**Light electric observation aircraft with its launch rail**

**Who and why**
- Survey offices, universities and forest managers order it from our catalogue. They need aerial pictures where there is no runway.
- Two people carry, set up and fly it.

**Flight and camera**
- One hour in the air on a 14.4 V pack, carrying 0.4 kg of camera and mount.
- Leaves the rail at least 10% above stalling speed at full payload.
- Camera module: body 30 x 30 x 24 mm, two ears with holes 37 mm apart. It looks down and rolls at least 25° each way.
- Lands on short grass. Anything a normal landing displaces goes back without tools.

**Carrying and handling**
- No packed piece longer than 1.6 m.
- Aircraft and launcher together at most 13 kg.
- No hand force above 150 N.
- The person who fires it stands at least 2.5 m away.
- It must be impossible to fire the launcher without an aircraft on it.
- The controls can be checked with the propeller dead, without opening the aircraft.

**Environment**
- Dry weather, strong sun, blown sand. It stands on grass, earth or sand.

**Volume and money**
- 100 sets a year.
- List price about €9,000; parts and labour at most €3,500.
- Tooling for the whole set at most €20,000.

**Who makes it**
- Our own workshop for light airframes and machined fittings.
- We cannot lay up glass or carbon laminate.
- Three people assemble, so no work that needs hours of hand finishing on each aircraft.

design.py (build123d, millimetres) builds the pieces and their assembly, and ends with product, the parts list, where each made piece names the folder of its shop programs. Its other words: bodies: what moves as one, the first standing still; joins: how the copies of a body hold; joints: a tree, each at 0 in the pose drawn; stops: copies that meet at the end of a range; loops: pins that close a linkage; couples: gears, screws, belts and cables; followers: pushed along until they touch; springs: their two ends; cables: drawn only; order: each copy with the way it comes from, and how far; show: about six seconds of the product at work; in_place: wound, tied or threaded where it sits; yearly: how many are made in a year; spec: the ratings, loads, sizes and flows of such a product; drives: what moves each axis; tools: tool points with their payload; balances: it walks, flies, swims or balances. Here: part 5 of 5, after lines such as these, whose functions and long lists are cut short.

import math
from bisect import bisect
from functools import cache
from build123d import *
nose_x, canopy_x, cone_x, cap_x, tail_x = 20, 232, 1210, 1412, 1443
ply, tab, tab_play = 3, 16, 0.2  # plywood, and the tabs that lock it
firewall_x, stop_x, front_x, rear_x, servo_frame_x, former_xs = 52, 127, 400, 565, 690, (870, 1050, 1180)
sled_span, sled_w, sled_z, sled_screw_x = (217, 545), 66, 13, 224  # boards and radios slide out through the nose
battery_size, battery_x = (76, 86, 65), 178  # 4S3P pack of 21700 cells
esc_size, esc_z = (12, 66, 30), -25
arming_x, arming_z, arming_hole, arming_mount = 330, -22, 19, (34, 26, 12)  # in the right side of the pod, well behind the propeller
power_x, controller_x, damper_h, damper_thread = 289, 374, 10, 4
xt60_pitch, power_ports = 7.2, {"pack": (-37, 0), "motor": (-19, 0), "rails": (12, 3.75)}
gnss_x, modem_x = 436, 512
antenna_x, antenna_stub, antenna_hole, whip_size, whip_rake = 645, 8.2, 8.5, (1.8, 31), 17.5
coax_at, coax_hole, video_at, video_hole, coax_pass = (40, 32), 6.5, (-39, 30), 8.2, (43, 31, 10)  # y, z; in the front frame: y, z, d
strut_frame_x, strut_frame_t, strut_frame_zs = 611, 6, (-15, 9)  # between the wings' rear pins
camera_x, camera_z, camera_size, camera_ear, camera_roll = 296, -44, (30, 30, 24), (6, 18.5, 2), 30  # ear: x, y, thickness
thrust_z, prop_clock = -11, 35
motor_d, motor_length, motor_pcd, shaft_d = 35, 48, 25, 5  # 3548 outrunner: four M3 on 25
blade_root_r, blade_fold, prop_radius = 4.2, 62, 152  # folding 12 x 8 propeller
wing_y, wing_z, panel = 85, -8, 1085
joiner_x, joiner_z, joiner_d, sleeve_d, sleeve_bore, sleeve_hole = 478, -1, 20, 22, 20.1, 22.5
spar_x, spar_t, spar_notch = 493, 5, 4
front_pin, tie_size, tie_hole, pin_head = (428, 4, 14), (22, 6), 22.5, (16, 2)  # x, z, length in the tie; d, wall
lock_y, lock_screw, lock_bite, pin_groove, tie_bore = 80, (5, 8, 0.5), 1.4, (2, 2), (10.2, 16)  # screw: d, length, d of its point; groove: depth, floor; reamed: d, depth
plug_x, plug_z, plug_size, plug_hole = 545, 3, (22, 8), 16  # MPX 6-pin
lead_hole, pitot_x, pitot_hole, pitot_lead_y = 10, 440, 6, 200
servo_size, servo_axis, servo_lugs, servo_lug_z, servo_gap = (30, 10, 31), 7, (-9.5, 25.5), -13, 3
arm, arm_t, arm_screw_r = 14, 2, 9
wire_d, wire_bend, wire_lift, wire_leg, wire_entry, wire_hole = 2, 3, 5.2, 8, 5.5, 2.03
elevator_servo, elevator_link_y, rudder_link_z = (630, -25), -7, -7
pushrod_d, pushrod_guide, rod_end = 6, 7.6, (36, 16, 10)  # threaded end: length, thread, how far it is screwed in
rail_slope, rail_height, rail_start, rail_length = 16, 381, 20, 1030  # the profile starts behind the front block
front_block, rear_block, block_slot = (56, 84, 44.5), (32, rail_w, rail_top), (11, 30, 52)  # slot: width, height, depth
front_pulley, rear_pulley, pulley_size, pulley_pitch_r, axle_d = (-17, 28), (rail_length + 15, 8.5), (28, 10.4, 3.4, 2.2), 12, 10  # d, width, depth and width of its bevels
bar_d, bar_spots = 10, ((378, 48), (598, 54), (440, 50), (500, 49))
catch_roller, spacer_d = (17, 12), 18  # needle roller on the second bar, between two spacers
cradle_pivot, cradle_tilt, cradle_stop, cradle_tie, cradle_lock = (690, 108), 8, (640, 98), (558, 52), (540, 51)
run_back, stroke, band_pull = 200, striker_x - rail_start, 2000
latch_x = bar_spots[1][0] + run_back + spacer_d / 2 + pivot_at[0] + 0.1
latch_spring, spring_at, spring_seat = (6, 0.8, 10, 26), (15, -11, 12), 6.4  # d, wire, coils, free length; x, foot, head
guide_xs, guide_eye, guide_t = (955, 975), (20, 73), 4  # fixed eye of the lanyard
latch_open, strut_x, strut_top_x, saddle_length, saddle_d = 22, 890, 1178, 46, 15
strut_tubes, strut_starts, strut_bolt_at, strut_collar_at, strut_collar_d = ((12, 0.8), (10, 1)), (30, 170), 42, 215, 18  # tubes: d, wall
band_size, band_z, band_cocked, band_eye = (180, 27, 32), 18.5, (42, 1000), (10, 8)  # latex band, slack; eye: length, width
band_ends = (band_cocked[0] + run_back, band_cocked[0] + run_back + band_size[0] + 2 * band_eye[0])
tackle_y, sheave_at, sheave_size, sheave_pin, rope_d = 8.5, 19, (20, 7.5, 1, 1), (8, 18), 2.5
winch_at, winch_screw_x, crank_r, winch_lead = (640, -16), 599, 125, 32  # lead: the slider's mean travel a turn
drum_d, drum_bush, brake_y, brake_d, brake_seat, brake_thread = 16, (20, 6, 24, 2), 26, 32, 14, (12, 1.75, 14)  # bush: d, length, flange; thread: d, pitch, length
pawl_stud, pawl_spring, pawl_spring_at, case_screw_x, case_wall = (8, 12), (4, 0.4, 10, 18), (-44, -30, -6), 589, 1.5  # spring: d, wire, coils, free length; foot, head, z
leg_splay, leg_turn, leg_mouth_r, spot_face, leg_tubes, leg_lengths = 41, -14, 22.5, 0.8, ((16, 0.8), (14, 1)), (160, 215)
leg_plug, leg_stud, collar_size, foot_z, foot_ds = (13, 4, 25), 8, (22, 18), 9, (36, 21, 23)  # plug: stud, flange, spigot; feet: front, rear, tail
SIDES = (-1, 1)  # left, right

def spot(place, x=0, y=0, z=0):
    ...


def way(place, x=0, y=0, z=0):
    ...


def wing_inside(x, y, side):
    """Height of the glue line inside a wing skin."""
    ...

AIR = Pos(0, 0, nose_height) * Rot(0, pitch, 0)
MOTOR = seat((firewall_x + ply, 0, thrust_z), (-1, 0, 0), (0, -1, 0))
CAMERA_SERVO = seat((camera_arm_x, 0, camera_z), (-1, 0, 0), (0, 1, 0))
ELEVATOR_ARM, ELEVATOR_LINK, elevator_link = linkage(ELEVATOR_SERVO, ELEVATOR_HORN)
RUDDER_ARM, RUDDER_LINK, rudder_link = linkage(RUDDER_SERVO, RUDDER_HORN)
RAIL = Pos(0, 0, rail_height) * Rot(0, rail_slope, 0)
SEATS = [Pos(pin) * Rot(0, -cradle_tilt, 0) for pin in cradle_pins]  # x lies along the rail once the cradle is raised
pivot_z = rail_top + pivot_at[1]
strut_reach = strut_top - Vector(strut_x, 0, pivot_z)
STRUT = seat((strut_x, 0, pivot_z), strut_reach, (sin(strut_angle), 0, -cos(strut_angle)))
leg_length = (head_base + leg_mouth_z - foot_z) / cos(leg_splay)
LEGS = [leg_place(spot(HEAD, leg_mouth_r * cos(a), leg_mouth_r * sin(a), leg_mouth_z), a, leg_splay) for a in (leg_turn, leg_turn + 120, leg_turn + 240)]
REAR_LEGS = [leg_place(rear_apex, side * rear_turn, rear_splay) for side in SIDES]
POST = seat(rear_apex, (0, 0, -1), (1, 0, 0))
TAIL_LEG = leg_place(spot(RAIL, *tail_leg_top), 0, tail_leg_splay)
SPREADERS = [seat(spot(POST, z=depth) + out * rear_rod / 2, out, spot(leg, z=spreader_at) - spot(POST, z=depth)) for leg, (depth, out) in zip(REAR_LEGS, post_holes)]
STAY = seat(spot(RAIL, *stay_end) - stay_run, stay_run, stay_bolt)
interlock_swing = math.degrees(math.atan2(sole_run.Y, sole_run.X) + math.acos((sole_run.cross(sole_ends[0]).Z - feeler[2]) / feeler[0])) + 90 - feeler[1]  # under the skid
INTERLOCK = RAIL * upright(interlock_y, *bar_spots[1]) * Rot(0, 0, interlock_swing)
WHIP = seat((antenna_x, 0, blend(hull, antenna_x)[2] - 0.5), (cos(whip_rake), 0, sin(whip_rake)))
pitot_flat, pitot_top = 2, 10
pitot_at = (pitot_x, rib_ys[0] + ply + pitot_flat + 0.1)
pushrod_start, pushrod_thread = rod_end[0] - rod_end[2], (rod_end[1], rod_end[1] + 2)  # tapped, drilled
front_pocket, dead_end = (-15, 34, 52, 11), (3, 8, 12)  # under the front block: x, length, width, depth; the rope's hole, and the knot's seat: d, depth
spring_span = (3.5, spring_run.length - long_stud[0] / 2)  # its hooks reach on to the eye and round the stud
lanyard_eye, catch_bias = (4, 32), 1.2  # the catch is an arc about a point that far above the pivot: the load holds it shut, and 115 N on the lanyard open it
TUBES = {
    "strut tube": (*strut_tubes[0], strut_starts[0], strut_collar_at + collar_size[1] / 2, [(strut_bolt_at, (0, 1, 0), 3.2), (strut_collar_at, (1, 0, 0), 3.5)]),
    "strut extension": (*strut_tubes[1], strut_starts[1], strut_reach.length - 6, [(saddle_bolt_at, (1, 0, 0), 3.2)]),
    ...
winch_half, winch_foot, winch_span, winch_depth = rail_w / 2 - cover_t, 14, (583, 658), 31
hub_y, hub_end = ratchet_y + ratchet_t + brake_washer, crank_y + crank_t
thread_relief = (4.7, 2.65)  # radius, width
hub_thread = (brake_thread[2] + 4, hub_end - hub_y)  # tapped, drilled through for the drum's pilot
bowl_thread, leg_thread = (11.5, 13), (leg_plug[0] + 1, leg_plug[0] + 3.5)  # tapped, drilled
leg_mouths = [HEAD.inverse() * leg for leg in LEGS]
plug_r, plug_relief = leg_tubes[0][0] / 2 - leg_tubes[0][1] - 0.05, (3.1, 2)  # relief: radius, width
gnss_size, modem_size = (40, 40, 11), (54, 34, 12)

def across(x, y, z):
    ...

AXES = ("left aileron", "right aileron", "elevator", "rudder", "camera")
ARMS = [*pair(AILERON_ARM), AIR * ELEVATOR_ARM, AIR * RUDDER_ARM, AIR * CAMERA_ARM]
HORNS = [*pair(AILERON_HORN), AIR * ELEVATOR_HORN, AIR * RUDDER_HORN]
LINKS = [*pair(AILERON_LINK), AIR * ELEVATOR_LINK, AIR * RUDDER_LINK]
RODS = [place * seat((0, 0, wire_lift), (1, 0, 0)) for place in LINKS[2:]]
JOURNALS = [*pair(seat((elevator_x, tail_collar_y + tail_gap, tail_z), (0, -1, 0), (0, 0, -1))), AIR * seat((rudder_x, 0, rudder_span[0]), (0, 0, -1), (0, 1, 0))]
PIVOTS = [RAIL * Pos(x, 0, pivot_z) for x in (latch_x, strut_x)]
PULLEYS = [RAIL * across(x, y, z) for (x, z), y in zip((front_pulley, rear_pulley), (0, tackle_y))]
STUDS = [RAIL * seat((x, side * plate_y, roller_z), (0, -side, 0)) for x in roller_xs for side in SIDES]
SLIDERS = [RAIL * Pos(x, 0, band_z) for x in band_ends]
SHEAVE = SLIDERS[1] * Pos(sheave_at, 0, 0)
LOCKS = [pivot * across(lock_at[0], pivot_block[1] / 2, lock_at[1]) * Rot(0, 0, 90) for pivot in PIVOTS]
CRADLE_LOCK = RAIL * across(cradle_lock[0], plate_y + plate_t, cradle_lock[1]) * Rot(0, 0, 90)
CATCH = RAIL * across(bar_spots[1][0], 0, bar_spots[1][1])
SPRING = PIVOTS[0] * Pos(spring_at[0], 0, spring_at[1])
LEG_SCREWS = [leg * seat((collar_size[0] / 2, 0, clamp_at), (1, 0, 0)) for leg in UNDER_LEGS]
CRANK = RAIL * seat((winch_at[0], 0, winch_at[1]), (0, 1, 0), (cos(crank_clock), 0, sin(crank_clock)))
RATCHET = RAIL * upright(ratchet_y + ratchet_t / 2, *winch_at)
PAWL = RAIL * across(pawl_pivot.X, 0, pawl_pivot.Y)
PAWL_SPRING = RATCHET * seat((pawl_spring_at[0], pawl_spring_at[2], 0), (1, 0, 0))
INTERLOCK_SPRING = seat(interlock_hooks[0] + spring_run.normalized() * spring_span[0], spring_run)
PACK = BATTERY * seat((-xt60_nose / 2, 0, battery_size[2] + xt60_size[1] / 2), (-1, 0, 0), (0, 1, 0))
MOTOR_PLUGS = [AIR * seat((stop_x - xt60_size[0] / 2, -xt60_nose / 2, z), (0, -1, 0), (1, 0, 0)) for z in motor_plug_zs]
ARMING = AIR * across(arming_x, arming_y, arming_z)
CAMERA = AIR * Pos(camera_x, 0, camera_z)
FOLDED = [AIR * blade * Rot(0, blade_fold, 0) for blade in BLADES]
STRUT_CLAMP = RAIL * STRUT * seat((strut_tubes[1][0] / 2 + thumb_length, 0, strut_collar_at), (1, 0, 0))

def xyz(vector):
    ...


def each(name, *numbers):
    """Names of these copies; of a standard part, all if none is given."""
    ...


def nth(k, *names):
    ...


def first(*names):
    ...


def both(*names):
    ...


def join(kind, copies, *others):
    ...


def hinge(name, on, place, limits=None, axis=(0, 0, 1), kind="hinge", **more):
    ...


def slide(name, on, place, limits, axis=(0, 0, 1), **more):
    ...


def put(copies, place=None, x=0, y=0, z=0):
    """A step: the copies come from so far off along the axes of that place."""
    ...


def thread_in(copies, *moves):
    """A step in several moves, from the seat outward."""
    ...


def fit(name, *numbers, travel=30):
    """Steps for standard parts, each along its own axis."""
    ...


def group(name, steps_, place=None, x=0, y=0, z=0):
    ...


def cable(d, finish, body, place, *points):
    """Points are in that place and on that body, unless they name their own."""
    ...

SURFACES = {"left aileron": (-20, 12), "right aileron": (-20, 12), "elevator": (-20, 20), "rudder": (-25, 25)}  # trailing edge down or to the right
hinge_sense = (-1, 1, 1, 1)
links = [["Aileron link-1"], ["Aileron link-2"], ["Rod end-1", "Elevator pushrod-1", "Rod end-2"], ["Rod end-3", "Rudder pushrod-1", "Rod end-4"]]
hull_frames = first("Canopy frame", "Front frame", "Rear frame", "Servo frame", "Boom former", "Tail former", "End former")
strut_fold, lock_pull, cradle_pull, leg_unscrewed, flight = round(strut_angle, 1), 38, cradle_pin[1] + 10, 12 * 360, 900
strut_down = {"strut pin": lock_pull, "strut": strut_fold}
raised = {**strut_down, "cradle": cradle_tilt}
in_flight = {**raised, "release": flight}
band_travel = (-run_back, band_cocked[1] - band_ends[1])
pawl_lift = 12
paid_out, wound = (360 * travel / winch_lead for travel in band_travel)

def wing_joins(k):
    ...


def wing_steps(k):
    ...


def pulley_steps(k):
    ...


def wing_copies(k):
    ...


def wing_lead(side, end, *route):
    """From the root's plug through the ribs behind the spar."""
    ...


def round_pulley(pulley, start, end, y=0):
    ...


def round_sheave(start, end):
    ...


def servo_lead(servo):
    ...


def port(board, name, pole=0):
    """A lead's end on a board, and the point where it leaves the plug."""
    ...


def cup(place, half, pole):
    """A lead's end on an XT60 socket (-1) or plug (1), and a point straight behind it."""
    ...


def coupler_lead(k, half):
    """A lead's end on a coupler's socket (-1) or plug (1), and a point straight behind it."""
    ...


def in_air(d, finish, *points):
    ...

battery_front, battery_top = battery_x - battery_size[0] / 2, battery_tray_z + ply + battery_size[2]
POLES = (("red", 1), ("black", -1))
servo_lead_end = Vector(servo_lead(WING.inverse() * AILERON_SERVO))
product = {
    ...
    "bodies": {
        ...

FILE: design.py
        "winch": [*first("Winch drum", "Crank hub", "Winch crank", "Crank handle", "Drum washer", "Drum screw"), *both("Brake washer")], "ratchet": first("Ratchet wheel"), "pawl": first("Pawl"),
        "latch": first("Latch hook", "Interlock pin"), "safety pin": first("Lock pin"), "strut pin": nth(2, "Lock pin"),
        "strut": first("Strut eye", "Strut tube", "Strut collar", "Strut thumb screw", "Strut screw", "Strut nut"),
        "strut length": [*first("Strut extension", "Boom saddle", "Saddle screw"), "Strut nut-2"],
        **{f"leg {k}": nth(k, "Lower leg", "Front foot") for k in (1, 2, 3)},
        **{f"leg screw {k}": nth(k, "Leg screw") for k in (1, 2, 3)},
        "release": [
            *first("Lower shell", "Upper shell", "Firewall", "Battery stop", "Battery tray", "Rear chock", "Battery pad", "Deck", "Avionics sled", "Servo tray", "Hatch frame", "Service hatch",
                   "Camera bay", "Camera window", "Dorsal blade", "Left collar", "Right collar", "Centre sleeve", "Joiner", "Motor stator", "Bearing housing",
                   "Bearing outer ring", "Battery", "Battery strap", "Motor controller", "Pack socket", "Pack plug", "Arming socket", "Arming plug", "Power board", "Flight controller",
                   "Satellite receiver", "Radio modem", "Pitot probe", "Tail cone", "Tail shoe", "Tail cap", "Tail spar", "Upper fin", "Lower fin",
                   "Firewall rim", "Strut frame", "Belly skid", "Antenna", "Root tie", "Arming mount", "Antenna socket", "Antenna plug", "Video socket", "Video plug"),
            *hull_frames, *wing_copies(1), *wing_copies(2), *both("Hatch sill", "Joiner saddle", "Keel", "Wing lock", "Wing socket", "Tailplane", "Pod stringer", "Boom stringer", "Motor socket", "Motor plug"),
            *each("Damper", 1, 2, 3, 4), *each("Servo case", 1, 2, 3, 4, 5),
            *(copy for name in ("Launch pin", "Motor screw", "Power board screw", "Power board nut", "Damper screw", "Controller screw", "Sled screw", "Sill magnet",
                                "Window screw", "Hatch screw", "Servo screw", "Wing servo screw", "Door screw", "Fin screw", "Tail shoe screw", "Cap screw") for copy in each(name))],
        "canopy": ["Canopy-1", *each("Hatch sill", 3, 4), *both("Canopy dowel"), *each("Canopy magnet")],
        "propeller": [*first("Motor rotor", "Bearing inner ring", "Prop collet", "Prop hub", "Spinner", "Spinner screw"), *both("Blade pin")],
        **{f"blade {k}": nth(k, "Propeller blade") for k in (1, 2)},
        **{name: nth(k, "Aileron", "Aileron horn") for k, name in enumerate(AXES[:2], 1)},
        "elevator": [*both("Elevator", "Elevator pin", "Journal"), *first("Elevator coupler", "Tail horn", "Horn screw")],
        "rudder": [*first("Rudder", "Rudder pin", "Rudder post"), *nth(2, "Tail horn", "Horn screw"), "Journal-3"],
        **{f"{name} servo": nth(k, "Servo output") for k, name in enumerate(SURFACES, 1)},
        **{f"{name} link": [*links[k - 1], *each("Link keeper", 2 * k - 1, 2 * k)] for k, name in enumerate(SURFACES, 1)},
        "camera": ["Servo output-5", *first("Camera cradle", "Camera", "Cradle screw"), *both("Camera screw")],
    },
    # Screws in metal are set with thread locker, and bearings, sheave, latch and the brake's thread are greased; neither is listed
    "joins": [
        *join("press", first("Front axle"), "Front block-1"), *join("press", first("Rear axle"), "Rear block-1"), *join("glue", both("Buffer"), "Front block-1"),
        *([*nth(k, *names), kind] for k in (1, 2) for *names, kind in (("Pulley bearing", "Pulley", "press"), ("Plunger", "Buffer", "glue"), ("Pivot pin", "Pivot block", "press"))),
        *([*nth(k, "Roller bearing", "Roller"), "press"] for k in (1, 2, 3, 4)), *join("press", both("Drum bush"), "Winch housing-1"), ["Winch crank-1", "Crank hub-1", "glue"],
        *join("linked", [*both("Anchor line", "Pull cord"), "Tension line-1"], "Ground stake-1"), *join("snap", ["Ground stake-1", *both("Screw anchor")], *both("Stake rack")),
        ["Band pin-1", "Band slider-1", "glue"], *join("press", ["Band pin-2", "Sheave pin-1"], "Sheave slider-1"), ["Interlock pin-1", "Latch hook-1", "press"],
        *([*nth(k, *names), "glue"] for k in (1, 2, 3) for names in (("Leg plug", "Upper leg"), ("Leg collar", "Upper leg"), ("Front foot", "Lower leg"))),
        *join("glue", first("Left rear leg", "Right rear leg", "Centre post"), "Rear head-1"), *join("glue", first("End shoe", "Tail foot"), "Tail leg-1"),
        ["Rear foot-1", "Left rear leg-1", "glue"], ["Rear foot-2", "Right rear leg-1", "glue"],
        ["Strut collar-1", "Strut tube-1", "glue"],
        *join("glue", [*hull_frames, "Tail cone-1"], *first("Lower shell", "Upper shell")), *join("glue", first("Strut frame"), "Lower shell-1", *both("Boom stringer")),
        *join("glue", [*first("Upper shell", "Firewall rim", "Battery stop", "Hatch frame", "Camera bay", "Arming mount", "Belly skid"), *both("Hatch sill", "Keel")], "Lower shell-1"),
        *join("glue", both("Pod stringer", "Boom stringer"), *first("Lower shell", "Upper shell")), ["Firewall-1", "Firewall rim-1", "glue"], ["Antenna-1", "Dorsal blade-1", "glue"],
        *join("glue", first("Antenna socket", "Video socket"), "Canopy frame-1"),
        *join("glue", both("Pod stringer"), *hull_frames[:2]), *join("glue", both("Boom stringer"), *hull_frames[2:]),
        *join("glue", first("Battery tray"), *first("Battery stop", "Canopy frame")), *join("glue", first("Deck"), *first("Canopy frame", "Front frame")),
        *join("glue", first("Rear chock"), *first("Battery tray", "Canopy frame")), ["Battery pad-1", "Battery stop-1", "glue"],
        *join("glue", both("Joiner saddle", "Keel"), *first("Front frame", "Rear frame")), *join("glue", first("Servo tray"), *first("Rear frame", "Servo frame")),
        *join("glue", both("Joiner saddle"), "Centre sleeve-1"), *join("glue", each("Hatch sill", 3, 4), "Canopy-1"), ["Dorsal blade-1", "Upper shell-1", "glue"],
        *(item for k in (1, 2) for item in join("glue", each("Sill magnet", 2 * k - 1, 2 * k), f"Hatch sill-{k}")),
        *(item for k in (1, 2) for item in join("glue", [*each("Canopy magnet", 2 * k - 1, 2 * k), f"Canopy dowel-{k}"], f"Hatch sill-{k + 2}")),
        *join("glue", both("Launch pin"), *both("Keel")), *join("press", both("Blade pin"), "Prop hub-1"), ["Bearing outer ring-1", "Bearing housing-1", "press"],
        ["Bearing inner ring-1", "Motor rotor-1", "press"],  # a push fit on the ground shaft
        ["Prop collet-1", "Motor rotor-1", "clamp"], ["Arming socket-1", "Arming mount-1", "glue"],
        *join("glue", both("Motor socket"), "Battery stop-1"), ["Pitot probe-1", "Sleeve rib-2", "glue"], *wing_joins(1), *wing_joins(2),
        ["Motor controller-1", "Battery stop-1", "glue"], *join("glue", first("Satellite receiver", "Radio modem"), "Avionics sled-1"),  # mounting tape that peels off
        *join("tie", first("Battery", "Battery tray", "Pack socket"), "Battery strap-1"),  # closed by its hooks and loops
        *([f"Link keeper-{2 * k + end - 1}", pieces[-end], "clamp"] for k, pieces in enumerate(links, 1) for end in (0, 1)),
        *join("glue", ["Tail cone-1", *both("Tailplane")], "Tail spar-1"), *join("glue", both("Tailplane"), "Tail cone-1"),
        *join("glue", both("Elevator", "Journal"), "Elevator coupler-1"), *([*nth(k, "Elevator pin", "Elevator"), "glue"] for k in (1, 2)),
        *join("glue", ["Rudder-1", "Journal-3"], "Rudder post-1"), ["Rudder pin-1", "Rudder-1", "glue"],
        ["Tail horn-1", "Elevator coupler-1", "clamp"], ["Tail horn-2", "Rudder post-1", "clamp"], ["Lower fin-1", "Tail shoe-1", "snap"],
    ],
    "joints": [
        slide("safety pin", "launcher", LOCKS[0], [0, lock_pull], comes_out=True),
        slide("strut pin", "launcher", LOCKS[1], [0, lock_pull], comes_out=True),
        hinge("latch", "launcher", PIVOTS[0], [0, latch_open], (0, 1, 0), after={"safety pin": lock_pull}, holds_by=first("Lock pin", "Latch hook")),
        hinge("strut", "launcher", PIVOTS[1], [0, strut_fold], (0, 1, 0), after={"strut pin": lock_pull}, holds_by=["Lock pin-2", "Strut eye-1"]),
        slide("strut length", "strut", RAIL * STRUT, [TUBES["strut tube"][3] + saddle_length - strut_reach.length, 30], after=strut_down, comes_out=True,
              holds_by=first("Strut thumb screw", "Strut extension")),
        *(hinge(f"leg screw {k}", "launcher", place, [0, leg_unscrewed], kind="screw", pitch=0.7, comes_out=True) for k, place in enumerate(LEG_SCREWS, 1)),
        *(slide(f"leg {k}", "launcher", leg, [sum(leg_plug[1:]) + leg_lengths[1] - leg_length, 40], after={f"leg screw {k}": leg_unscrewed}, comes_out=True, lifted=True,
                holds_by=nth(k, "Leg screw", "Lower leg")) for k, leg in enumerate(LEGS, 1)),
        slide("launch", "launcher", RAIL, [-run_back, stroke], (-1, 0, 0), after={**raised, "safety pin": lock_pull, "latch": latch_open, "winch": wound},
              holds_by=first("Latch hook", "Catch roller")),
        hinge("cradle", "launch", RAIL * across(cradle_pivot[0], 0, cradle_pivot[1]), [0, cradle_tilt], after={**strut_down, "cradle pin": cradle_pull},
              holds_by=["Cradle pin-1", "Carriage plate-2"]),
        slide("cradle pin", "cradle", CRADLE_LOCK, [0, cradle_pull], comes_out=True),
        hinge("catch roller", "launch", CATCH),
        hinge("interlock", "launch", INTERLOCK, [round(-interlock_swing, 2), 0]),
        *(hinge(f"roller {k}", "launch", stud) for k, stud in enumerate(STUDS, 1)),
        *(hinge(name, "launcher", place) for name, place in zip(("front pulley", "rear pulley"), PULLEYS)),
        slide("front slider", "launcher", SLIDERS[0], [-run_back, stroke], (1, 0, 0)),
        slide("rear slider", "launcher", SLIDERS[1], list(band_travel), (1, 0, 0)),
        hinge("sheave", "rear slider", SHEAVE),
        hinge("winch", "launcher", CRANK, [paid_out, wound], (0, 0, -1), after={**raised, "safety pin": lock_pull, "latch": latch_open, "launch": -run_back},
              holds_by=first("Brake washer", "Ratchet wheel")),
        hinge("ratchet", "launcher", RATCHET, holds_by=first("Pawl", "Ratchet wheel")),  # the brake takes it along while the crank winds
        hinge("pawl", "launcher", PAWL, [0, pawl_lift]),
        slide("release", "cradle", RAIL * SEATS[0], [0, flight], (-1, 0, 0), after=raised, comes_out=True, holds_by="load"),
        slide("canopy", "release", AIR, [0, 60], after={"blade 1": blade_fold}, comes_out=True, holds_by="hand"),  # lifted by hand; shut, four pairs of magnets hold it
        hinge("propeller", "release", AIR * MOTOR, after=in_flight),
        *(hinge(f"blade {k}", "propeller", place, [0, blade_fold], (0, -1, 0), after=after, holds_by="load")
          for k, place, after in zip((1, 2), FOLDED, ({}, in_flight))),
        *(hinge(f"{name} servo", "release", lever, list(limits), (0, 0, sense)) for (name, limits), lever, sense in zip(SURFACES.items(), ARMS, hinge_sense)),
        *(hinge(name, "release", horn, list(limits), (0, 0, sense)) for (name, limits), horn, sense in zip(SURFACES.items(), HORNS, hinge_sense)),
        *(hinge(f"{name} link", name, horn * Pos(arm, 0, 0), None, (0, 0, sense)) for name, horn, sense in zip(SURFACES, HORNS, hinge_sense)),
        hinge("camera", "release", ARMS[4], [-camera_roll, camera_roll]),
    ],
    "loops": [{"between": [f"{name} link", f"{name} servo"], "at": xyz(spot(place)), "axis": xyz(way(place, z=1))} for name, place in zip(SURFACES, LINKS)],
    "stops": [
        {"joint": "launch", "at": -run_back, "between": first("Bar spacer", "Pivot block")}, {"joint": "launch", "at": stroke, "between": first("Striker", "Plunger")},
        *({"joint": "cradle", "at": at, "between": ["Cradle stud-3", "Cradle plate-1"]} for at in (0, cradle_tilt)),
        {"joint": "interlock", "at": round(-interlock_swing, 2), "between": first("Interlock", "Interlock stud")},
        {"joint": "rear slider", "at": band_travel[1], "between": first("Sheave slider", "Rear block")},
        {"joint": "release", "at": 0, "between": first("Launch pin", "Cradle plate")},
        *({"joint": "latch", "at": at, "between": first("Latch hook", "Pivot block")} for at in (0, latch_open)),
        *({"joint": "strut", "at": at, "between": ["Strut eye-1", "Pivot block-2"]} for at in (0, strut_fold)),
        *({"joint": f"blade {k}", "at": at, "between": [f"Propeller blade-{k}", "Prop hub-1"]} for k in (1, 2) for at in (0, blade_fold)),
    ],
    "couples": [
        {"follows": "front slider", "drive": "launch", "ratio": 1, "cable": True},
        {"follows": "rear slider", "drive": "winch", "ratio": winch_lead / 360, "cable": True},
    ],
    "followers": [{"joint": "interlock", "between": first("Interlock", "Belly skid"), "toward": -1}, {"joint": "pawl", "between": first("Pawl", "Ratchet wheel"), "toward": -1}],
    "springs": [{"copy": "Latex band-1", "from": ["front slider", xyz(spot(SLIDERS[0]))], "to": ["rear slider", xyz(spot(SLIDERS[1]))]},
                {"copy": "Latch spring-1", "from": ["launcher", xyz(spot(SPRING))], "to": ["latch", xyz(spot(SPRING, z=spring_at[2] - spring_at[1]))]},
                {"copy": "Pawl spring-1", "from": ["launcher", xyz(spot(PAWL_SPRING))], "to": ["pawl", xyz(spot(PAWL_SPRING, z=pawl_spring_at[1] - pawl_spring_at[0]))]},
                {"copy": "Interlock spring-1", "from": ["interlock", xyz(spot(INTERLOCK_SPRING))], "to": ["launch", xyz(spot(INTERLOCK_SPRING, z=spring_span[1] - spring_span[0]))]}],
    "drives": [
        {"joint": "propeller", "by": first("Motor stator", "Motor rotor"), "rated": 0.4, "peak": 0.6, "speed": 54000},
        *({"joint": f"{name} servo" if name in SURFACES else name, "by": nth(k, "Servo case", "Servo output"), "rated": 0.36, "peak": 1.08, "speed": 545} for k, name in enumerate(AXES, 1)),
    ],
    "tools": [{"on": "Camera cradle-1", "at": xyz(spot(CAMERA)), "payload_kg": 0.4}],
    # Rails: the pack gives 14.4 V, 60 A through its plug to the power board and its shunt.
    # From there: 14.4 V, 50 A through the arming plug to the motor controller and over three phases to the motor, which it also brakes. The arming plug is the stop:
    # it is pulled from outside and cuts the motor alone, so that the controls are checked with the propeller dead; the pack's plug cuts everything.
    # 7.4 V, 5 A to both aileron servos and the camera's (4.5 A at stall), and a second 7.4 V, 5 A to the elevator's and the rudder's (3 A); each servo has a resettable fuse on the flight controller.
    # 5 V, 3 A to the flight controller, receiver, modem, camera and pitot probe.
    # The flight controller makes its own 3.3 V, sends pulses to the servos and the motor controller, and reads shunt, receiver, modem and probe.
    # Its sockets are keyed and no two take the same plug; the leads to them are flat, with three cores for each servo, and d is their thickness. Each has a loop of 200 mm, so that it is unplugged
    # with the sled drawn out, and each aileron servo has a keyed plug and 80 mm of slack under its door; these loops and plugs are not drawn
    "cables": [
        cable(3, "black fabric", "launcher", RAIL, (band_ends[0] - 6, 0, band_z, "front slider"), *round_pulley(front_pulley, 270, 90),
              (bar_spots[0][0] - bar_d / 2, 0, bar_spots[0][1] - 1, "launch")),
        cable(rope_d, "black fabric", "launcher", RAIL, (rail_length + rear_block[0] - dead_end[2], -tackle_y, band_z), (rail_length, -tackle_y, band_z),
              *round_sheave(270, 180)),  # the winch's rope, from its dead end to the sheave
        cable(rope_d, "black fabric", "launcher", RAIL, *round_sheave(180, 90), *round_pulley(rear_pulley, 90, -90, tackle_y), (winch_span[1] + 10, tackle_y, rear_pulley[1] - pulley_pitch_r - 1),
              (winch_at[0], tackle_y, winch_at[1] + drum_d / 2, "winch")),  # and on to the drum; Dyneema, like the carriage's rope; its turns are not drawn
        # Lanyard, through its fixed eye; one pull cord is looped to it and the other to the safety pin, so that both are worked from up to 5 m
        cable(3, "black fabric", "launcher", RAIL, (latch_x + lanyard_eye[0] + 3, 0, pivot_z + lanyard_eye[1], "latch"), *((x, *guide_eye) for x in (guide_xs[0] - 5, guide_xs[1] - 5))),
        cable(4, "black fabric", "launcher", RAIL, (*spot(RAIL.inverse() * LOCKS[1], z=27.75), "strut pin"), (858, 44, 72), (846, 26, 88), (855, 10, 104), (885, 0, 128),
              (929, 0, 164, "strut"), (975, 0, 189, "strut"), (*spot(STRUT, -strut_collar_d / 2, 0, strut_collar_at - 4), "strut")),  # tether of the strut's pin
        *(in_air(3.5, finish, (battery_front + 4, pole * xt60_pitch / 2, battery_top), (battery_front + 10, pole * xt60_pitch / 2, battery_top + 3.5), *cup(PACK, 1, pole)[::-1])
          for finish, pole in POLES),  # pack to its plug
        *(in_air(3.5, finish, *cup(PACK, -1, pole), (canopy_x + 6, pole * xt60_pitch / 2, 31), (canopy_x + 16, pole * xt60_pitch / 2, 28), *port(0, "pack", pole)[::-1])
          for finish, pole in POLES),  # on to the power board, where they are soldered
        *(in_air(3.5, finish, *port(0, "motor", pole), (power_x - 24, y + 11, 32 + 2 * pole), (canopy_x + 14, y, 36), (canopy_x - 4, y, 34), (canopy_x - 28, y - 22, 30),
                 (battery_x + 10, -49 + pole, 24 + 2 * pole), (battery_x - 12, -50, 14 + 2 * pole), (battery_front, -47, 9 + 2.5 * pole), (stop_x - 4 + 3 * pole, -38, 6 + 2 * pole), *cup(MOTOR_PLUGS[1], 1, pole)[::-1])
          for (finish, pole), y in zip(POLES, (-12, -17))),  # from the power board to its plug
        in_air(3.5, "black", *cup(MOTOR_PLUGS[1], -1, -1), (stop_x - 16, 33, 5), (stop_x - 21, 38, -2), (stop_x - 17, 33, -7), *cup(MOTOR_PLUGS[0], -1, -1)[::-1]),
        *(in_air(3.5, "red", *cup(plug, -1, 1), (stop_x - 7, 34 + pole, z + 8), (stop_x - 4, 41, z), (stop_x + 4, 44, z), (battery_front, 47.5, z), (canopy_x + 8, 47.5, z),
                 (arming_x - 22, 39 - 4 * pole, z), (arming_x - 4 + 4 * pole, 39 - 3 * pole, arming_z + 2), *cup(ARMING, -1, pole)[::-1])
          for plug, pole, z in zip(MOTOR_PLUGS, (-1, 1), (-17, -12))),  # through the arming plug
        *(in_air(3.5, finish, *cup(MOTOR_PLUGS[0], 1, pole), (stop_x - 8 + 4 * pole, -36, -6), (stop_x - 8 + 4 * pole, -45, -15), (stop_x - 7 + 3 * pole, -41, -25),
                 (stop_x - 6 + 3 * pole, -esc_size[1] / 2, -28)) for finish, pole in POLES),  # to the motor controller
        *(in_air(3, finish, (stop_x - esc_size[0], y, -34), (90, y, -37), (68, y, -33), (firewall_x + 8, y, thrust_z - math.sqrt((motor_d / 2) ** 2 - y * y)))
          for finish, y in (("red", -4), ("yellow", 0), ("blue", 4))),  # phases
        in_air(2, "white", (stop_x - 6, esc_size[1] / 2, -26), (stop_x - 6, 40, -24), (stop_x + 2, 43, -22), (battery_front, 47, -23), (canopy_x + 8, 48, -23), (270, 56, -16),
               (305, 56, 12), (controller_x - 22, 36, 42), (controller_x - 18, 25, 44), *port(1, "throttle")[::-1]),  # throttle
        in_air(2, "black", *port(0, "rails"), (power_x + 20, 2, 38), (controller_x - 34, 0, 44), *port(1, "rails")[::-1]),  # rails and sensing
        in_air(2, "black", *port(1, "receiver"), (front_x + 8, 8, 43), (gnss_x - 16, 8, 38), (gnss_x - 14, 8, sled_z + ply + gnss_size[2])),
        in_air(2, "black", *port(1, "modem"), (front_x + 8, -8, 43), (gnss_x, -9, 35), (modem_x - 42, -10, 24), (modem_x - modem_size[0] / 2, -10, 22)),
        in_air(2.5, "black", *coupler_lead(0, -1), (300, 46, 36), (360, 46, 39), (front_x - 7, *coax_pass[:2]), (front_x + 10, *coax_pass[:2]), (modem_x, 40, 27), (rear_x - 8, 28, 18), (rear_x + 12, 22, 17),
               (antenna_x - 14, 0, 17), (antenna_x, 0, 26), tuple(spot(WHIP))),  # antenna
        in_air(2.5, "black", *coupler_lead(0, 1), (canopy_x - 6, 24, 32), (canopy_x + 8, 23, 33), (canopy_x + 30, 28, 26), (front_x - 20, 28.5, 22), (front_x + 1, 24, 23), (gnss_x, 25, 22),
               (modem_x - 44, 18, 22), (modem_x - modem_size[0] / 2, 8, 22)),  # and its lead on the sled
        in_air(2, "black", (camera_x - 4, -camera_size[1] / 2, camera_z + 4, "camera"), (camera_x - 2, -30, -40), (camera_x - 8, -38, -28), (camera_x - 16, -44, -4), (camera_x - 24, -54, 4), (camera_x - 32, -50, 20),
               *coupler_lead(1, -1)[::-1]),  # video

        in_air(2, "black", *coupler_lead(1, 1), (canopy_x - 6, -24, 29), (canopy_x + 8, -24, 27), (canopy_x + 30, -29, 24), (front_x - 20, -29, 21), (front_x + 1, -24, 23),
               (gnss_x, -26, 22), (modem_x - 16, -28, 22), (modem_x, -25, 22), (modem_x, -modem_size[1] / 2, 22)),  # and its lead on the sled
        in_air(2, "black", *port(1, "camera"), (controller_x - 6, 26, 44), (controller_x - 7, 46, 32), (controller_x - 8, 55, 8), (controller_x, 44, -30), (controller_x + 2, 20, -44),
               (controller_x - 8, servo_axis, camera_z), servo_lead(CAMERA_SERVO)),
        in_air(2, "black", *port(1, "tail"), (front_x - 7, -20, 43.5), (front_x + 4, -21, 42), (modem_x, -26, 32), (rear_x - 8, -26, 16), (rear_x + 14, -34, 2), (rear_x + 32, -40, -16),
               (strut_frame_x, -39, -24), (elevator_servo[0] - servo_axis, -38, elevator_servo[1])),
        in_air(2, "black", *port(1, "tail"), (front_x - 7, -17, 43.5), (front_x + 4, -15, 44), (joiner_x, -2, 38), (modem_x + 26, 10, 33), (rear_x - 8, 14, 18), (rear_x + 10, 22, 6), (rear_x + 10, 22, -14),
               (rear_x + 8, 18, -33), (rear_x + 8, servo_axis, -37)),
        *(in_air(2, "black", *port(1, name), (port(1, name)[0][0], side * 26, 44), (port(1, name)[0][0], side * 46, 33), (front_x - 16, side * 59, 6), (front_x - 6, side * 61, -12),
                 (front_x + 8, side * 61, -15), (joiner_x, side * 60, -18), (plug_x - 14, side * 54, -10), (plug_x, side * 60, wing_z + plug_z), (plug_x, side * (wing_y - 13.5), wing_z + plug_z))
          for side, name in zip(SIDES, ("left wing", "right wing"))),
        *(wing_lead(side, 3, *(tuple(servo_lead_end + step) for step in (Vector(-8, -12, 7), Vector(-1, -4, 5), Vector()))) for side in SIDES),
        wing_lead(1, 1, (spar_x + 14, pitot_lead_y - 4, 7), (spar_x + 7, pitot_lead_y, 7), (spar_x - 4, pitot_lead_y, 7), (pitot_x + 4, pitot_at[1] + 14, 10),
                  (pitot_x, pitot_at[1] + 2, 7), (*pitot_at, wing_inside(*pitot_at, -1) + pitot_top)),
    ],
    "order": [
        put(first("Rail")), put(first("Head plate"), RAIL, z=-20), *fit("Head plate screw"),
        *group("tripod", [put(first("Tripod head")), *(step for k, leg in enumerate(LEGS, 1) for step in (
            put(nth(k, "Leg plug"), leg, z=20), put(nth(k, "Upper leg"), leg, z=25), put(nth(k, "Leg collar"), leg, z=25), put(nth(k, "Lower leg"), leg, z=70),
            *fit("Leg screw", k), put(nth(k, "Front foot"), leg, z=20)))], RAIL, z=-20), *fit("Head screw"),
        *group("band", [put(first("Latex band")), put(first("Band slider"), RAIL, x=-25),
                        *group("tackle", [put(first("Sheave slider")), put(first("Sheave"), RAIL, x=25), *fit("Sheave pin")], RAIL, x=25), *fit("Band pin")], RAIL, x=rail_length),
        *group("carriage", [
            put(first("Carriage plate")), put([*each("Cross bar", 1, 2, 3, 4), *each("Roller stud", 1, 3), *each("Cradle stud", 1, 3)], RAIL, y=20),
            *group("cradle", [put(first("Cradle plate")), put(first("Cradle bar"), RAIL, y=10), *fit("Cradle bar screw", 1)], RAIL, y=60),
            *(put([copy], RAIL, y=55) for copy in (*first("Bar spacer", "Catch roller", "Interlock spacer", "Interlock"), "Interlock spacer-2", "Right cradle plate-1")), *fit("Cradle bar screw", 2),
            put(["Cradle stud-2", "Interlock stud-1"], RAIL, y=15), put(nth(2, "Carriage plate"), RAIL, y=20), put(first("Interlock spring"), RAIL, z=60),
            put(each("Roller stud", 2, 4), RAIL, y=-14), put(both("Striker"), RAIL, z=-20), *fit("Carriage screw"), *fit("Stud screw"), put(first("Cradle pin"), RAIL, y=cradle_pull),
            *(step for k, stud in enumerate(STUDS, 1) for step in group(f"roller {k}", [put(nth(k, "Roller")), put(nth(k, "Roller bearing", "Roller needles"), stud, z=10)], stud, z=12))], RAIL, x=-720),
        *group("front end", [put(first("Front block")), *group("front pulley", pulley_steps(1), RAIL, x=60), put(first("Front axle"), RAIL, y=60), put(both("Buffer"), RAIL, x=55),
                             put(both("Plunger"), RAIL, x=10)], RAIL, x=-30),
        *fit("Block screw", travel=70), put(first("Fish plate"), RAIL, z=-20), *fit("Fish plate screw"),
        *group("rear end", [put(first("Rear block")), *group("rear pulley", pulley_steps(2), RAIL, z=-30), put(first("Rear axle"), RAIL, y=60)], RAIL, x=30),
        *group("stay", [put(first("Stay shoe")), put(first("Stay"), STAY, z=-40), *fit("Lug screw"), *fit("Stand nut", 6)], RAIL, z=-20),
        put(first("Rear head", "End shoe"), RAIL, z=-20), *fit("Shoe screw"),
        *group("drum housing", [put(first("Winch housing")), thread_in(first("Drum bush"), way(RAIL, y=10), way(RAIL, z=40)), put(nth(2, "Drum bush"), RAIL, y=10),
                                put(first("Winch drum"), RAIL, y=55)], RAIL, z=-40), *fit("Winch screw"), put(first("Winch cover"), RAIL, z=-50), *fit("Cover screw"),
        *(put([copy], RAIL, y=45) for copy in ("Brake washer-1", "Ratchet wheel-1", "Brake washer-2", "Crank hub-1")),
        *group("ratchet case", [put(first("Ratchet case")), put(first("Pawl spring"), RAIL, x=30), put(first("Pawl"), RAIL, y=-15), put(first("Pawl stud"), RAIL, y=-20)], RAIL, y=45),
        *fit("Pawl screw"), *fit("Case screw"), put(first("Winch crank"), RAIL, y=10), put(first("Drum washer"), RAIL, y=10), *fit("Drum screw"), put(first("Crank handle"), RAIL, y=10),
        *(put(first(name), place, z=30) for name, place in zip(("Left rear leg", "Right rear leg", "Centre post", "Tail leg", "Tail foot"), (*REAR_LEGS, POST, TAIL_LEG, TAIL_LEG))),
        *(put(nth(k, "Rear foot"), leg, z=20) for k, leg in enumerate(REAR_LEGS, 1)),
        *(thread_in(nth(k, "Spreader"), way(place, z=4), Vector(0, 0, -70)) for k, place in enumerate(SPREADERS, 1)),
        *fit("Spreader screw"), *fit("Stay screw", travel=35), *fit("Stand nut", 1, 2, 3, 4, 5, travel=12),
        put(both("Stake rack"), RAIL, z=-30), *fit("Rack screw"), put(first("Ground stake"), RAIL, z=30), {"put": [*both("Anchor line", "Pull cord"), "Tension line-1"], "in_place": "wound"},
        put(both("Screw anchor"), RAIL, z=40),
        put([*both("Pivot block"), "Lanyard guide-1"], RAIL, z=20), *fit("Pivot block screw"), *fit("Guide screw"), put(first("Latch spring"), RAIL, z=30),
        *group("hook", [put(first("Latch hook")), *fit("Interlock pin")], RAIL, z=40),
        *group("boom strut", [put(first("Strut eye")), put(first("Strut tube"), RAIL * STRUT, z=30), *fit("Strut screw"), *fit("Strut nut", 1), put(first("Strut collar"), RAIL * STRUT, z=30),
                              put(first("Strut extension"), RAIL * STRUT, z=70), put(first("Strut thumb screw"), STRUT_CLAMP, z=20), put(first("Boom saddle"), RAIL * STRUT, z=50),
                              *fit("Saddle screw"), *fit("Strut nut", 2)], RAIL, z=30),
        *fit("Pivot pin", travel=35), put(both("Lock pin"), RAIL, y=45),
        {"group": "aircraft", "steps": [
            put(first("Lower shell")), put(first("Camera bay", "Hatch frame", "Arming mount"), AIR, z=90),
            *group("camera mount", [put(["Servo case-5", "Servo output-5"]), put(first("Camera cradle"), AIR, x=-10), *fit("Cradle screw")])[:1],
            thread_in(["@camera mount"], way(AIR, x=7), way(AIR, z=90)), *fit("Servo screw", 5, 6),
            *group("frames", [
                put(first("Front frame")), put(both("Joiner saddle", "Keel"), AIR, x=10), put(first("Rear frame"), AIR, x=10), put(first("Servo tray"), AIR, x=25), put(first("Servo frame"), AIR, x=10),
                *(put(first(name), AIR, x=-10) for name in ("Deck", "Canopy frame", "Battery tray", "Battery stop")),
                put(first("Pod stringer", "Boom stringer"), AIR, y=-15), put(first("Strut frame", "Boom former", "Tail former", "End former"), AIR, y=130), put(nth(2, "Pod stringer", "Boom stringer"), AIR, y=15),
                *(step for k, (front, pushrod_, rear) in enumerate(links[2:]) for step in (
                    *group(f"pushrod {k + 1}", [put([pushrod_]), put([rear], RODS[k], z=15)], RODS[k], z=800), thread_in([front], way(RODS[k], z=-48), way(AIR, z=70 * SIDES[k])))),
                put(["Servo case-4", "Servo output-4"], AIR, z=-70), *fit("Servo screw", 3, 4), put(["Link keeper-7"], AIR, z=-3),
                thread_in(["Servo case-3", "Servo output-3"], way(AIR, y=-wire_entry), way(AIR, z=70)), *fit("Servo screw", 1, 2), thread_in(["Link keeper-5"], way(AIR, y=-4), way(AIR, z=-40)),
                put(first("Rear chock", "Battery pad"), AIR, z=60), put(first("Motor controller"), AIR, x=-20)], AIR, z=100),
            put(first("Belly skid"), AIR, z=-30), put(both("Launch pin"), AIR, y=70),
            *group("drive", [put(first("Firewall")), put(first("Firewall rim"), AIR, x=20), put(first("Motor stator", "Motor rotor"), AIR, x=60),
                             *group("nose bearing", [put(first("Bearing housing")), put(first("Bearing outer ring", "Bearing inner ring"), AIR, x=-10)], AIR, x=-50),
                             *fit("Motor screw")], AIR, z=60),  # the shaft centres the nose bearing before the screws are tightened
            put(both("Hatch sill"), AIR, z=20), *fit("Sill magnet"), put(first("Antenna socket", "Video socket"), AIR, x=20),
            *group("top", [put(first("Upper shell")), *group("aerial", [put(first("Dorsal blade")), put(first("Antenna"), AIR * WHIP, z=-45)], AIR, z=20)], AIR, z=90),  # its lead is laid forward first
            put(first("Camera"), AIR, z=-60), *fit("Camera screw"), put(first("Camera window"), AIR, z=-15), *fit("Window screw"),
            put(first("Service hatch"), AIR, z=-15), *fit("Hatch screw"), put(first("Tail cone"), AIR, x=200),
            put(first("Elevator coupler", "Tail spar"), AIR, y=300), put(first("Rudder post"), AIR, z=70), *(put(nth(k, "Journal"), place, z=-40) for k, place in enumerate(JOURNALS, 1)),
            thread_in(["Tail horn-1"], *(way(AIR, *move) for move in ((0, -wire_entry, 0), (0, 0, -7.8), (10, 0, 0), (0, 0, -40)))), thread_in(["Link keeper-6"], way(AIR, y=-3), way(AIR, z=-40)),
            *(thread_in([copy], way(AIR, z=-drop), way(AIR, y=-6), way(AIR, z=-40)) for copy, drop in (("Tail horn-2", 5.6), ("Link keeper-8", 3))),
            *fit("Horn screw", travel=100),  # horns and keepers go in through the shoe's opening, where the wires are seen and backed
            *(put(nth(k, name), AIR, y=side * 120) for k, side in enumerate(SIDES, 1) for name in ("Elevator", "Elevator pin", "Tailplane")),
            *(put(first(name), AIR, z=50) for name in ("Rudder", "Rudder pin", "Upper fin")), *fit("Fin screw"),
            put(first("Tail shoe"), AIR, z=-20), *fit("Tail shoe screw"), put(first("Lower fin"), AIR, z=-30),
            put(first("Tail cap"), AIR, x=20), *fit("Cap screw"), put(first("Centre sleeve", "Root tie"), AIR, y=180),
            put(first("Left collar"), AIR, y=-60), put(first("Right collar"), AIR, y=60),
            *(put(nth(k, "Wing socket"), AIR, y=side * 20) for k, side in enumerate(SIDES, 1)), put(first("Joiner"), AIR, y=500),
            *wing_steps(1), *wing_steps(2), put(both("Wing lock"), AIR, z=-30),
            {"group": "avionics", "steps": [
                put(first("Avionics sled")), put([*each("Damper", 1, 2, 3, 4), *first("Power board", "Satellite receiver", "Radio modem")], AIR, z=20), *fit("Damper screw"),
                *fit("Power board screw"), *fit("Power board nut"), put(first("Flight controller"), AIR, z=20), *fit("Controller screw")]},
            thread_in(["@avionics"], way(AIR, x=canopy_x - sled_span[1] - 10), way(AIR, z=60)), *fit("Sled screw"), put(first("Antenna plug", "Video plug"), AIR, x=-12),
            *(put(nth(k, "Motor socket", "Motor plug"), AIR, z=40) for k in (1, 2)), put(first("Arming socket", "Arming plug"), AIR, y=30),
            put(first("Battery"), AIR, z=80), put(first("Pack socket", "Pack plug"), AIR, z=40), {"put": first("Battery strap"), "in_place": "tied"},
            *group("nose cover", [put(first("Canopy")), put(each("Hatch sill", 3, 4), AIR, z=-15), *fit("Canopy magnet", travel=-10), *fit("Canopy dowel", travel=-10)], AIR, z=60),
            put(first("Prop collet"), AIR, x=-15), *group("folding propeller", [put(first("Prop hub")), put(both("Propeller blade"), AIR, x=20), *fit("Blade pin")], AIR, x=-25),
            put(first("Spinner"), AIR, x=-20), *fit("Spinner screw")]},
        thread_in(["@aircraft"], way(RAIL * SEATS[0], x=-10), way(RAIL * SEATS[0], z=120)),
    ],
    "show": [
        {"move": {"safety pin": lock_pull, "strut pin": lock_pull, "cradle pin": cradle_pull}, "seconds": 0.25},
        {"move": {"strut": strut_fold}, "seconds": 0.3},
        {"move": {"cradle": cradle_tilt, "strut pin": 0}, "seconds": 0.3},
        {"move": {"cradle pin": 0, "latch": latch_open}, "seconds": 0.2},
        {"move": {"launch": -run_back, "winch": paid_out}, "seconds": 0.6},
        {"move": {"latch": 0}, "seconds": 0.2},
        {"move": {"safety pin": 0}, "seconds": 0.15},
        {"move": {"winch": wound, "ratchet": wound}, "seconds": 0.7},
        {"move": {"safety pin": lock_pull}, "seconds": 0.15},
        {"move": {"latch": latch_open}, "seconds": 0.2},
        {"move": {"launch": stroke}, "seconds": 0.4},
        {"move": {"release": 450}, "seconds": 0.3},
        {"move": {"blade 1": blade_fold, "blade 2": blade_fold, "propeller": 360, "release": 600}, "seconds": 0.5},
        {"move": {"propeller": 1440, "left aileron servo": 12, "right aileron servo": -20, "rudder servo": 25, "elevator servo": -20, "camera": -camera_roll}, "seconds": 0.9, "steady": True},
        {"move": {"propeller": 2880, "left aileron servo": -20, "right aileron servo": 12, "rudder servo": -25, "elevator servo": 20, "camera": camera_roll}, "seconds": 1.1, "steady": True},
        {"move": {"propeller": 3600, **{f"{name} servo": 0 for name in SURFACES}, "camera": 0}, "seconds": 0.6, "steady": True},
    ],
    "spec": {"grams": 10000, "volts": 14.4, "watts": 150, "run_hours": 1,
             "work": [{"drive": "winch", "by": "arm", "out": "rear slider", "travel": band_travel[1] - band_travel[0], "newtons": band_pull}],
             "loads": [{"on": "Latch hook-1", "newtons": band_pull, "way": xyz(way(RAIL, x=-1)), "at": xyz(spot(RAIL, bar_spots[1][0] + run_back - catch_roller[0] / 2, 0, pivot_z))}]},
}
rod_threads = lambda length: [([0, 0, z], [0, 0, z + side * pushrod_thread[0]]) for z, side in ((pushrod_start, 1), (round(length - pushrod_start, 3), -1))]
for name, male, d, lead, threads in (("Leg plug", True, leg_stud, 1.25, [([0, 0, -plug_relief[1]], [0, 0, -leg_plug[0]])]),
                                     ("Tripod head", False, leg_stud, 1.25, [(xyz(spot(mouth)), xyz(spot(mouth, z=-leg_thread[0]))) for mouth in leg_mouths]),
                                     ("Winch drum", True, *brake_thread[:2], [([0, 0, hub_y - 0.5 + thread_relief[1]], [0, 0, hub_y + brake_thread[2]])]),
                                     ("Crank hub", False, *brake_thread[:2], [([0, 0, hub_y], [0, 0, hub_y + hub_thread[0]])]),
                                     ("Root tie", False, lock_screw[0], 0.8, [([0, tie_size[0] / 2, side * lock_y], [0, tie_bore[0] / 2, side * lock_y]) for side in SIDES]),
                                     ("Rod end", True, wire_d, 0.4, [([rod_end[0] - rod_end[1], 0, wire_lift], [rod_end[0], 0, wire_lift])]),
                                     ("Elevator pushrod", False, wire_d, 0.4, rod_threads(elevator_link)), ("Rudder pushrod", False, wire_d, 0.4, rod_threads(rudder_link))):
    product["pieces"][name]["threads"] = [{"male": male, "d": d, "pitch": lead, "from": start, "to": end} for start, end in threads]
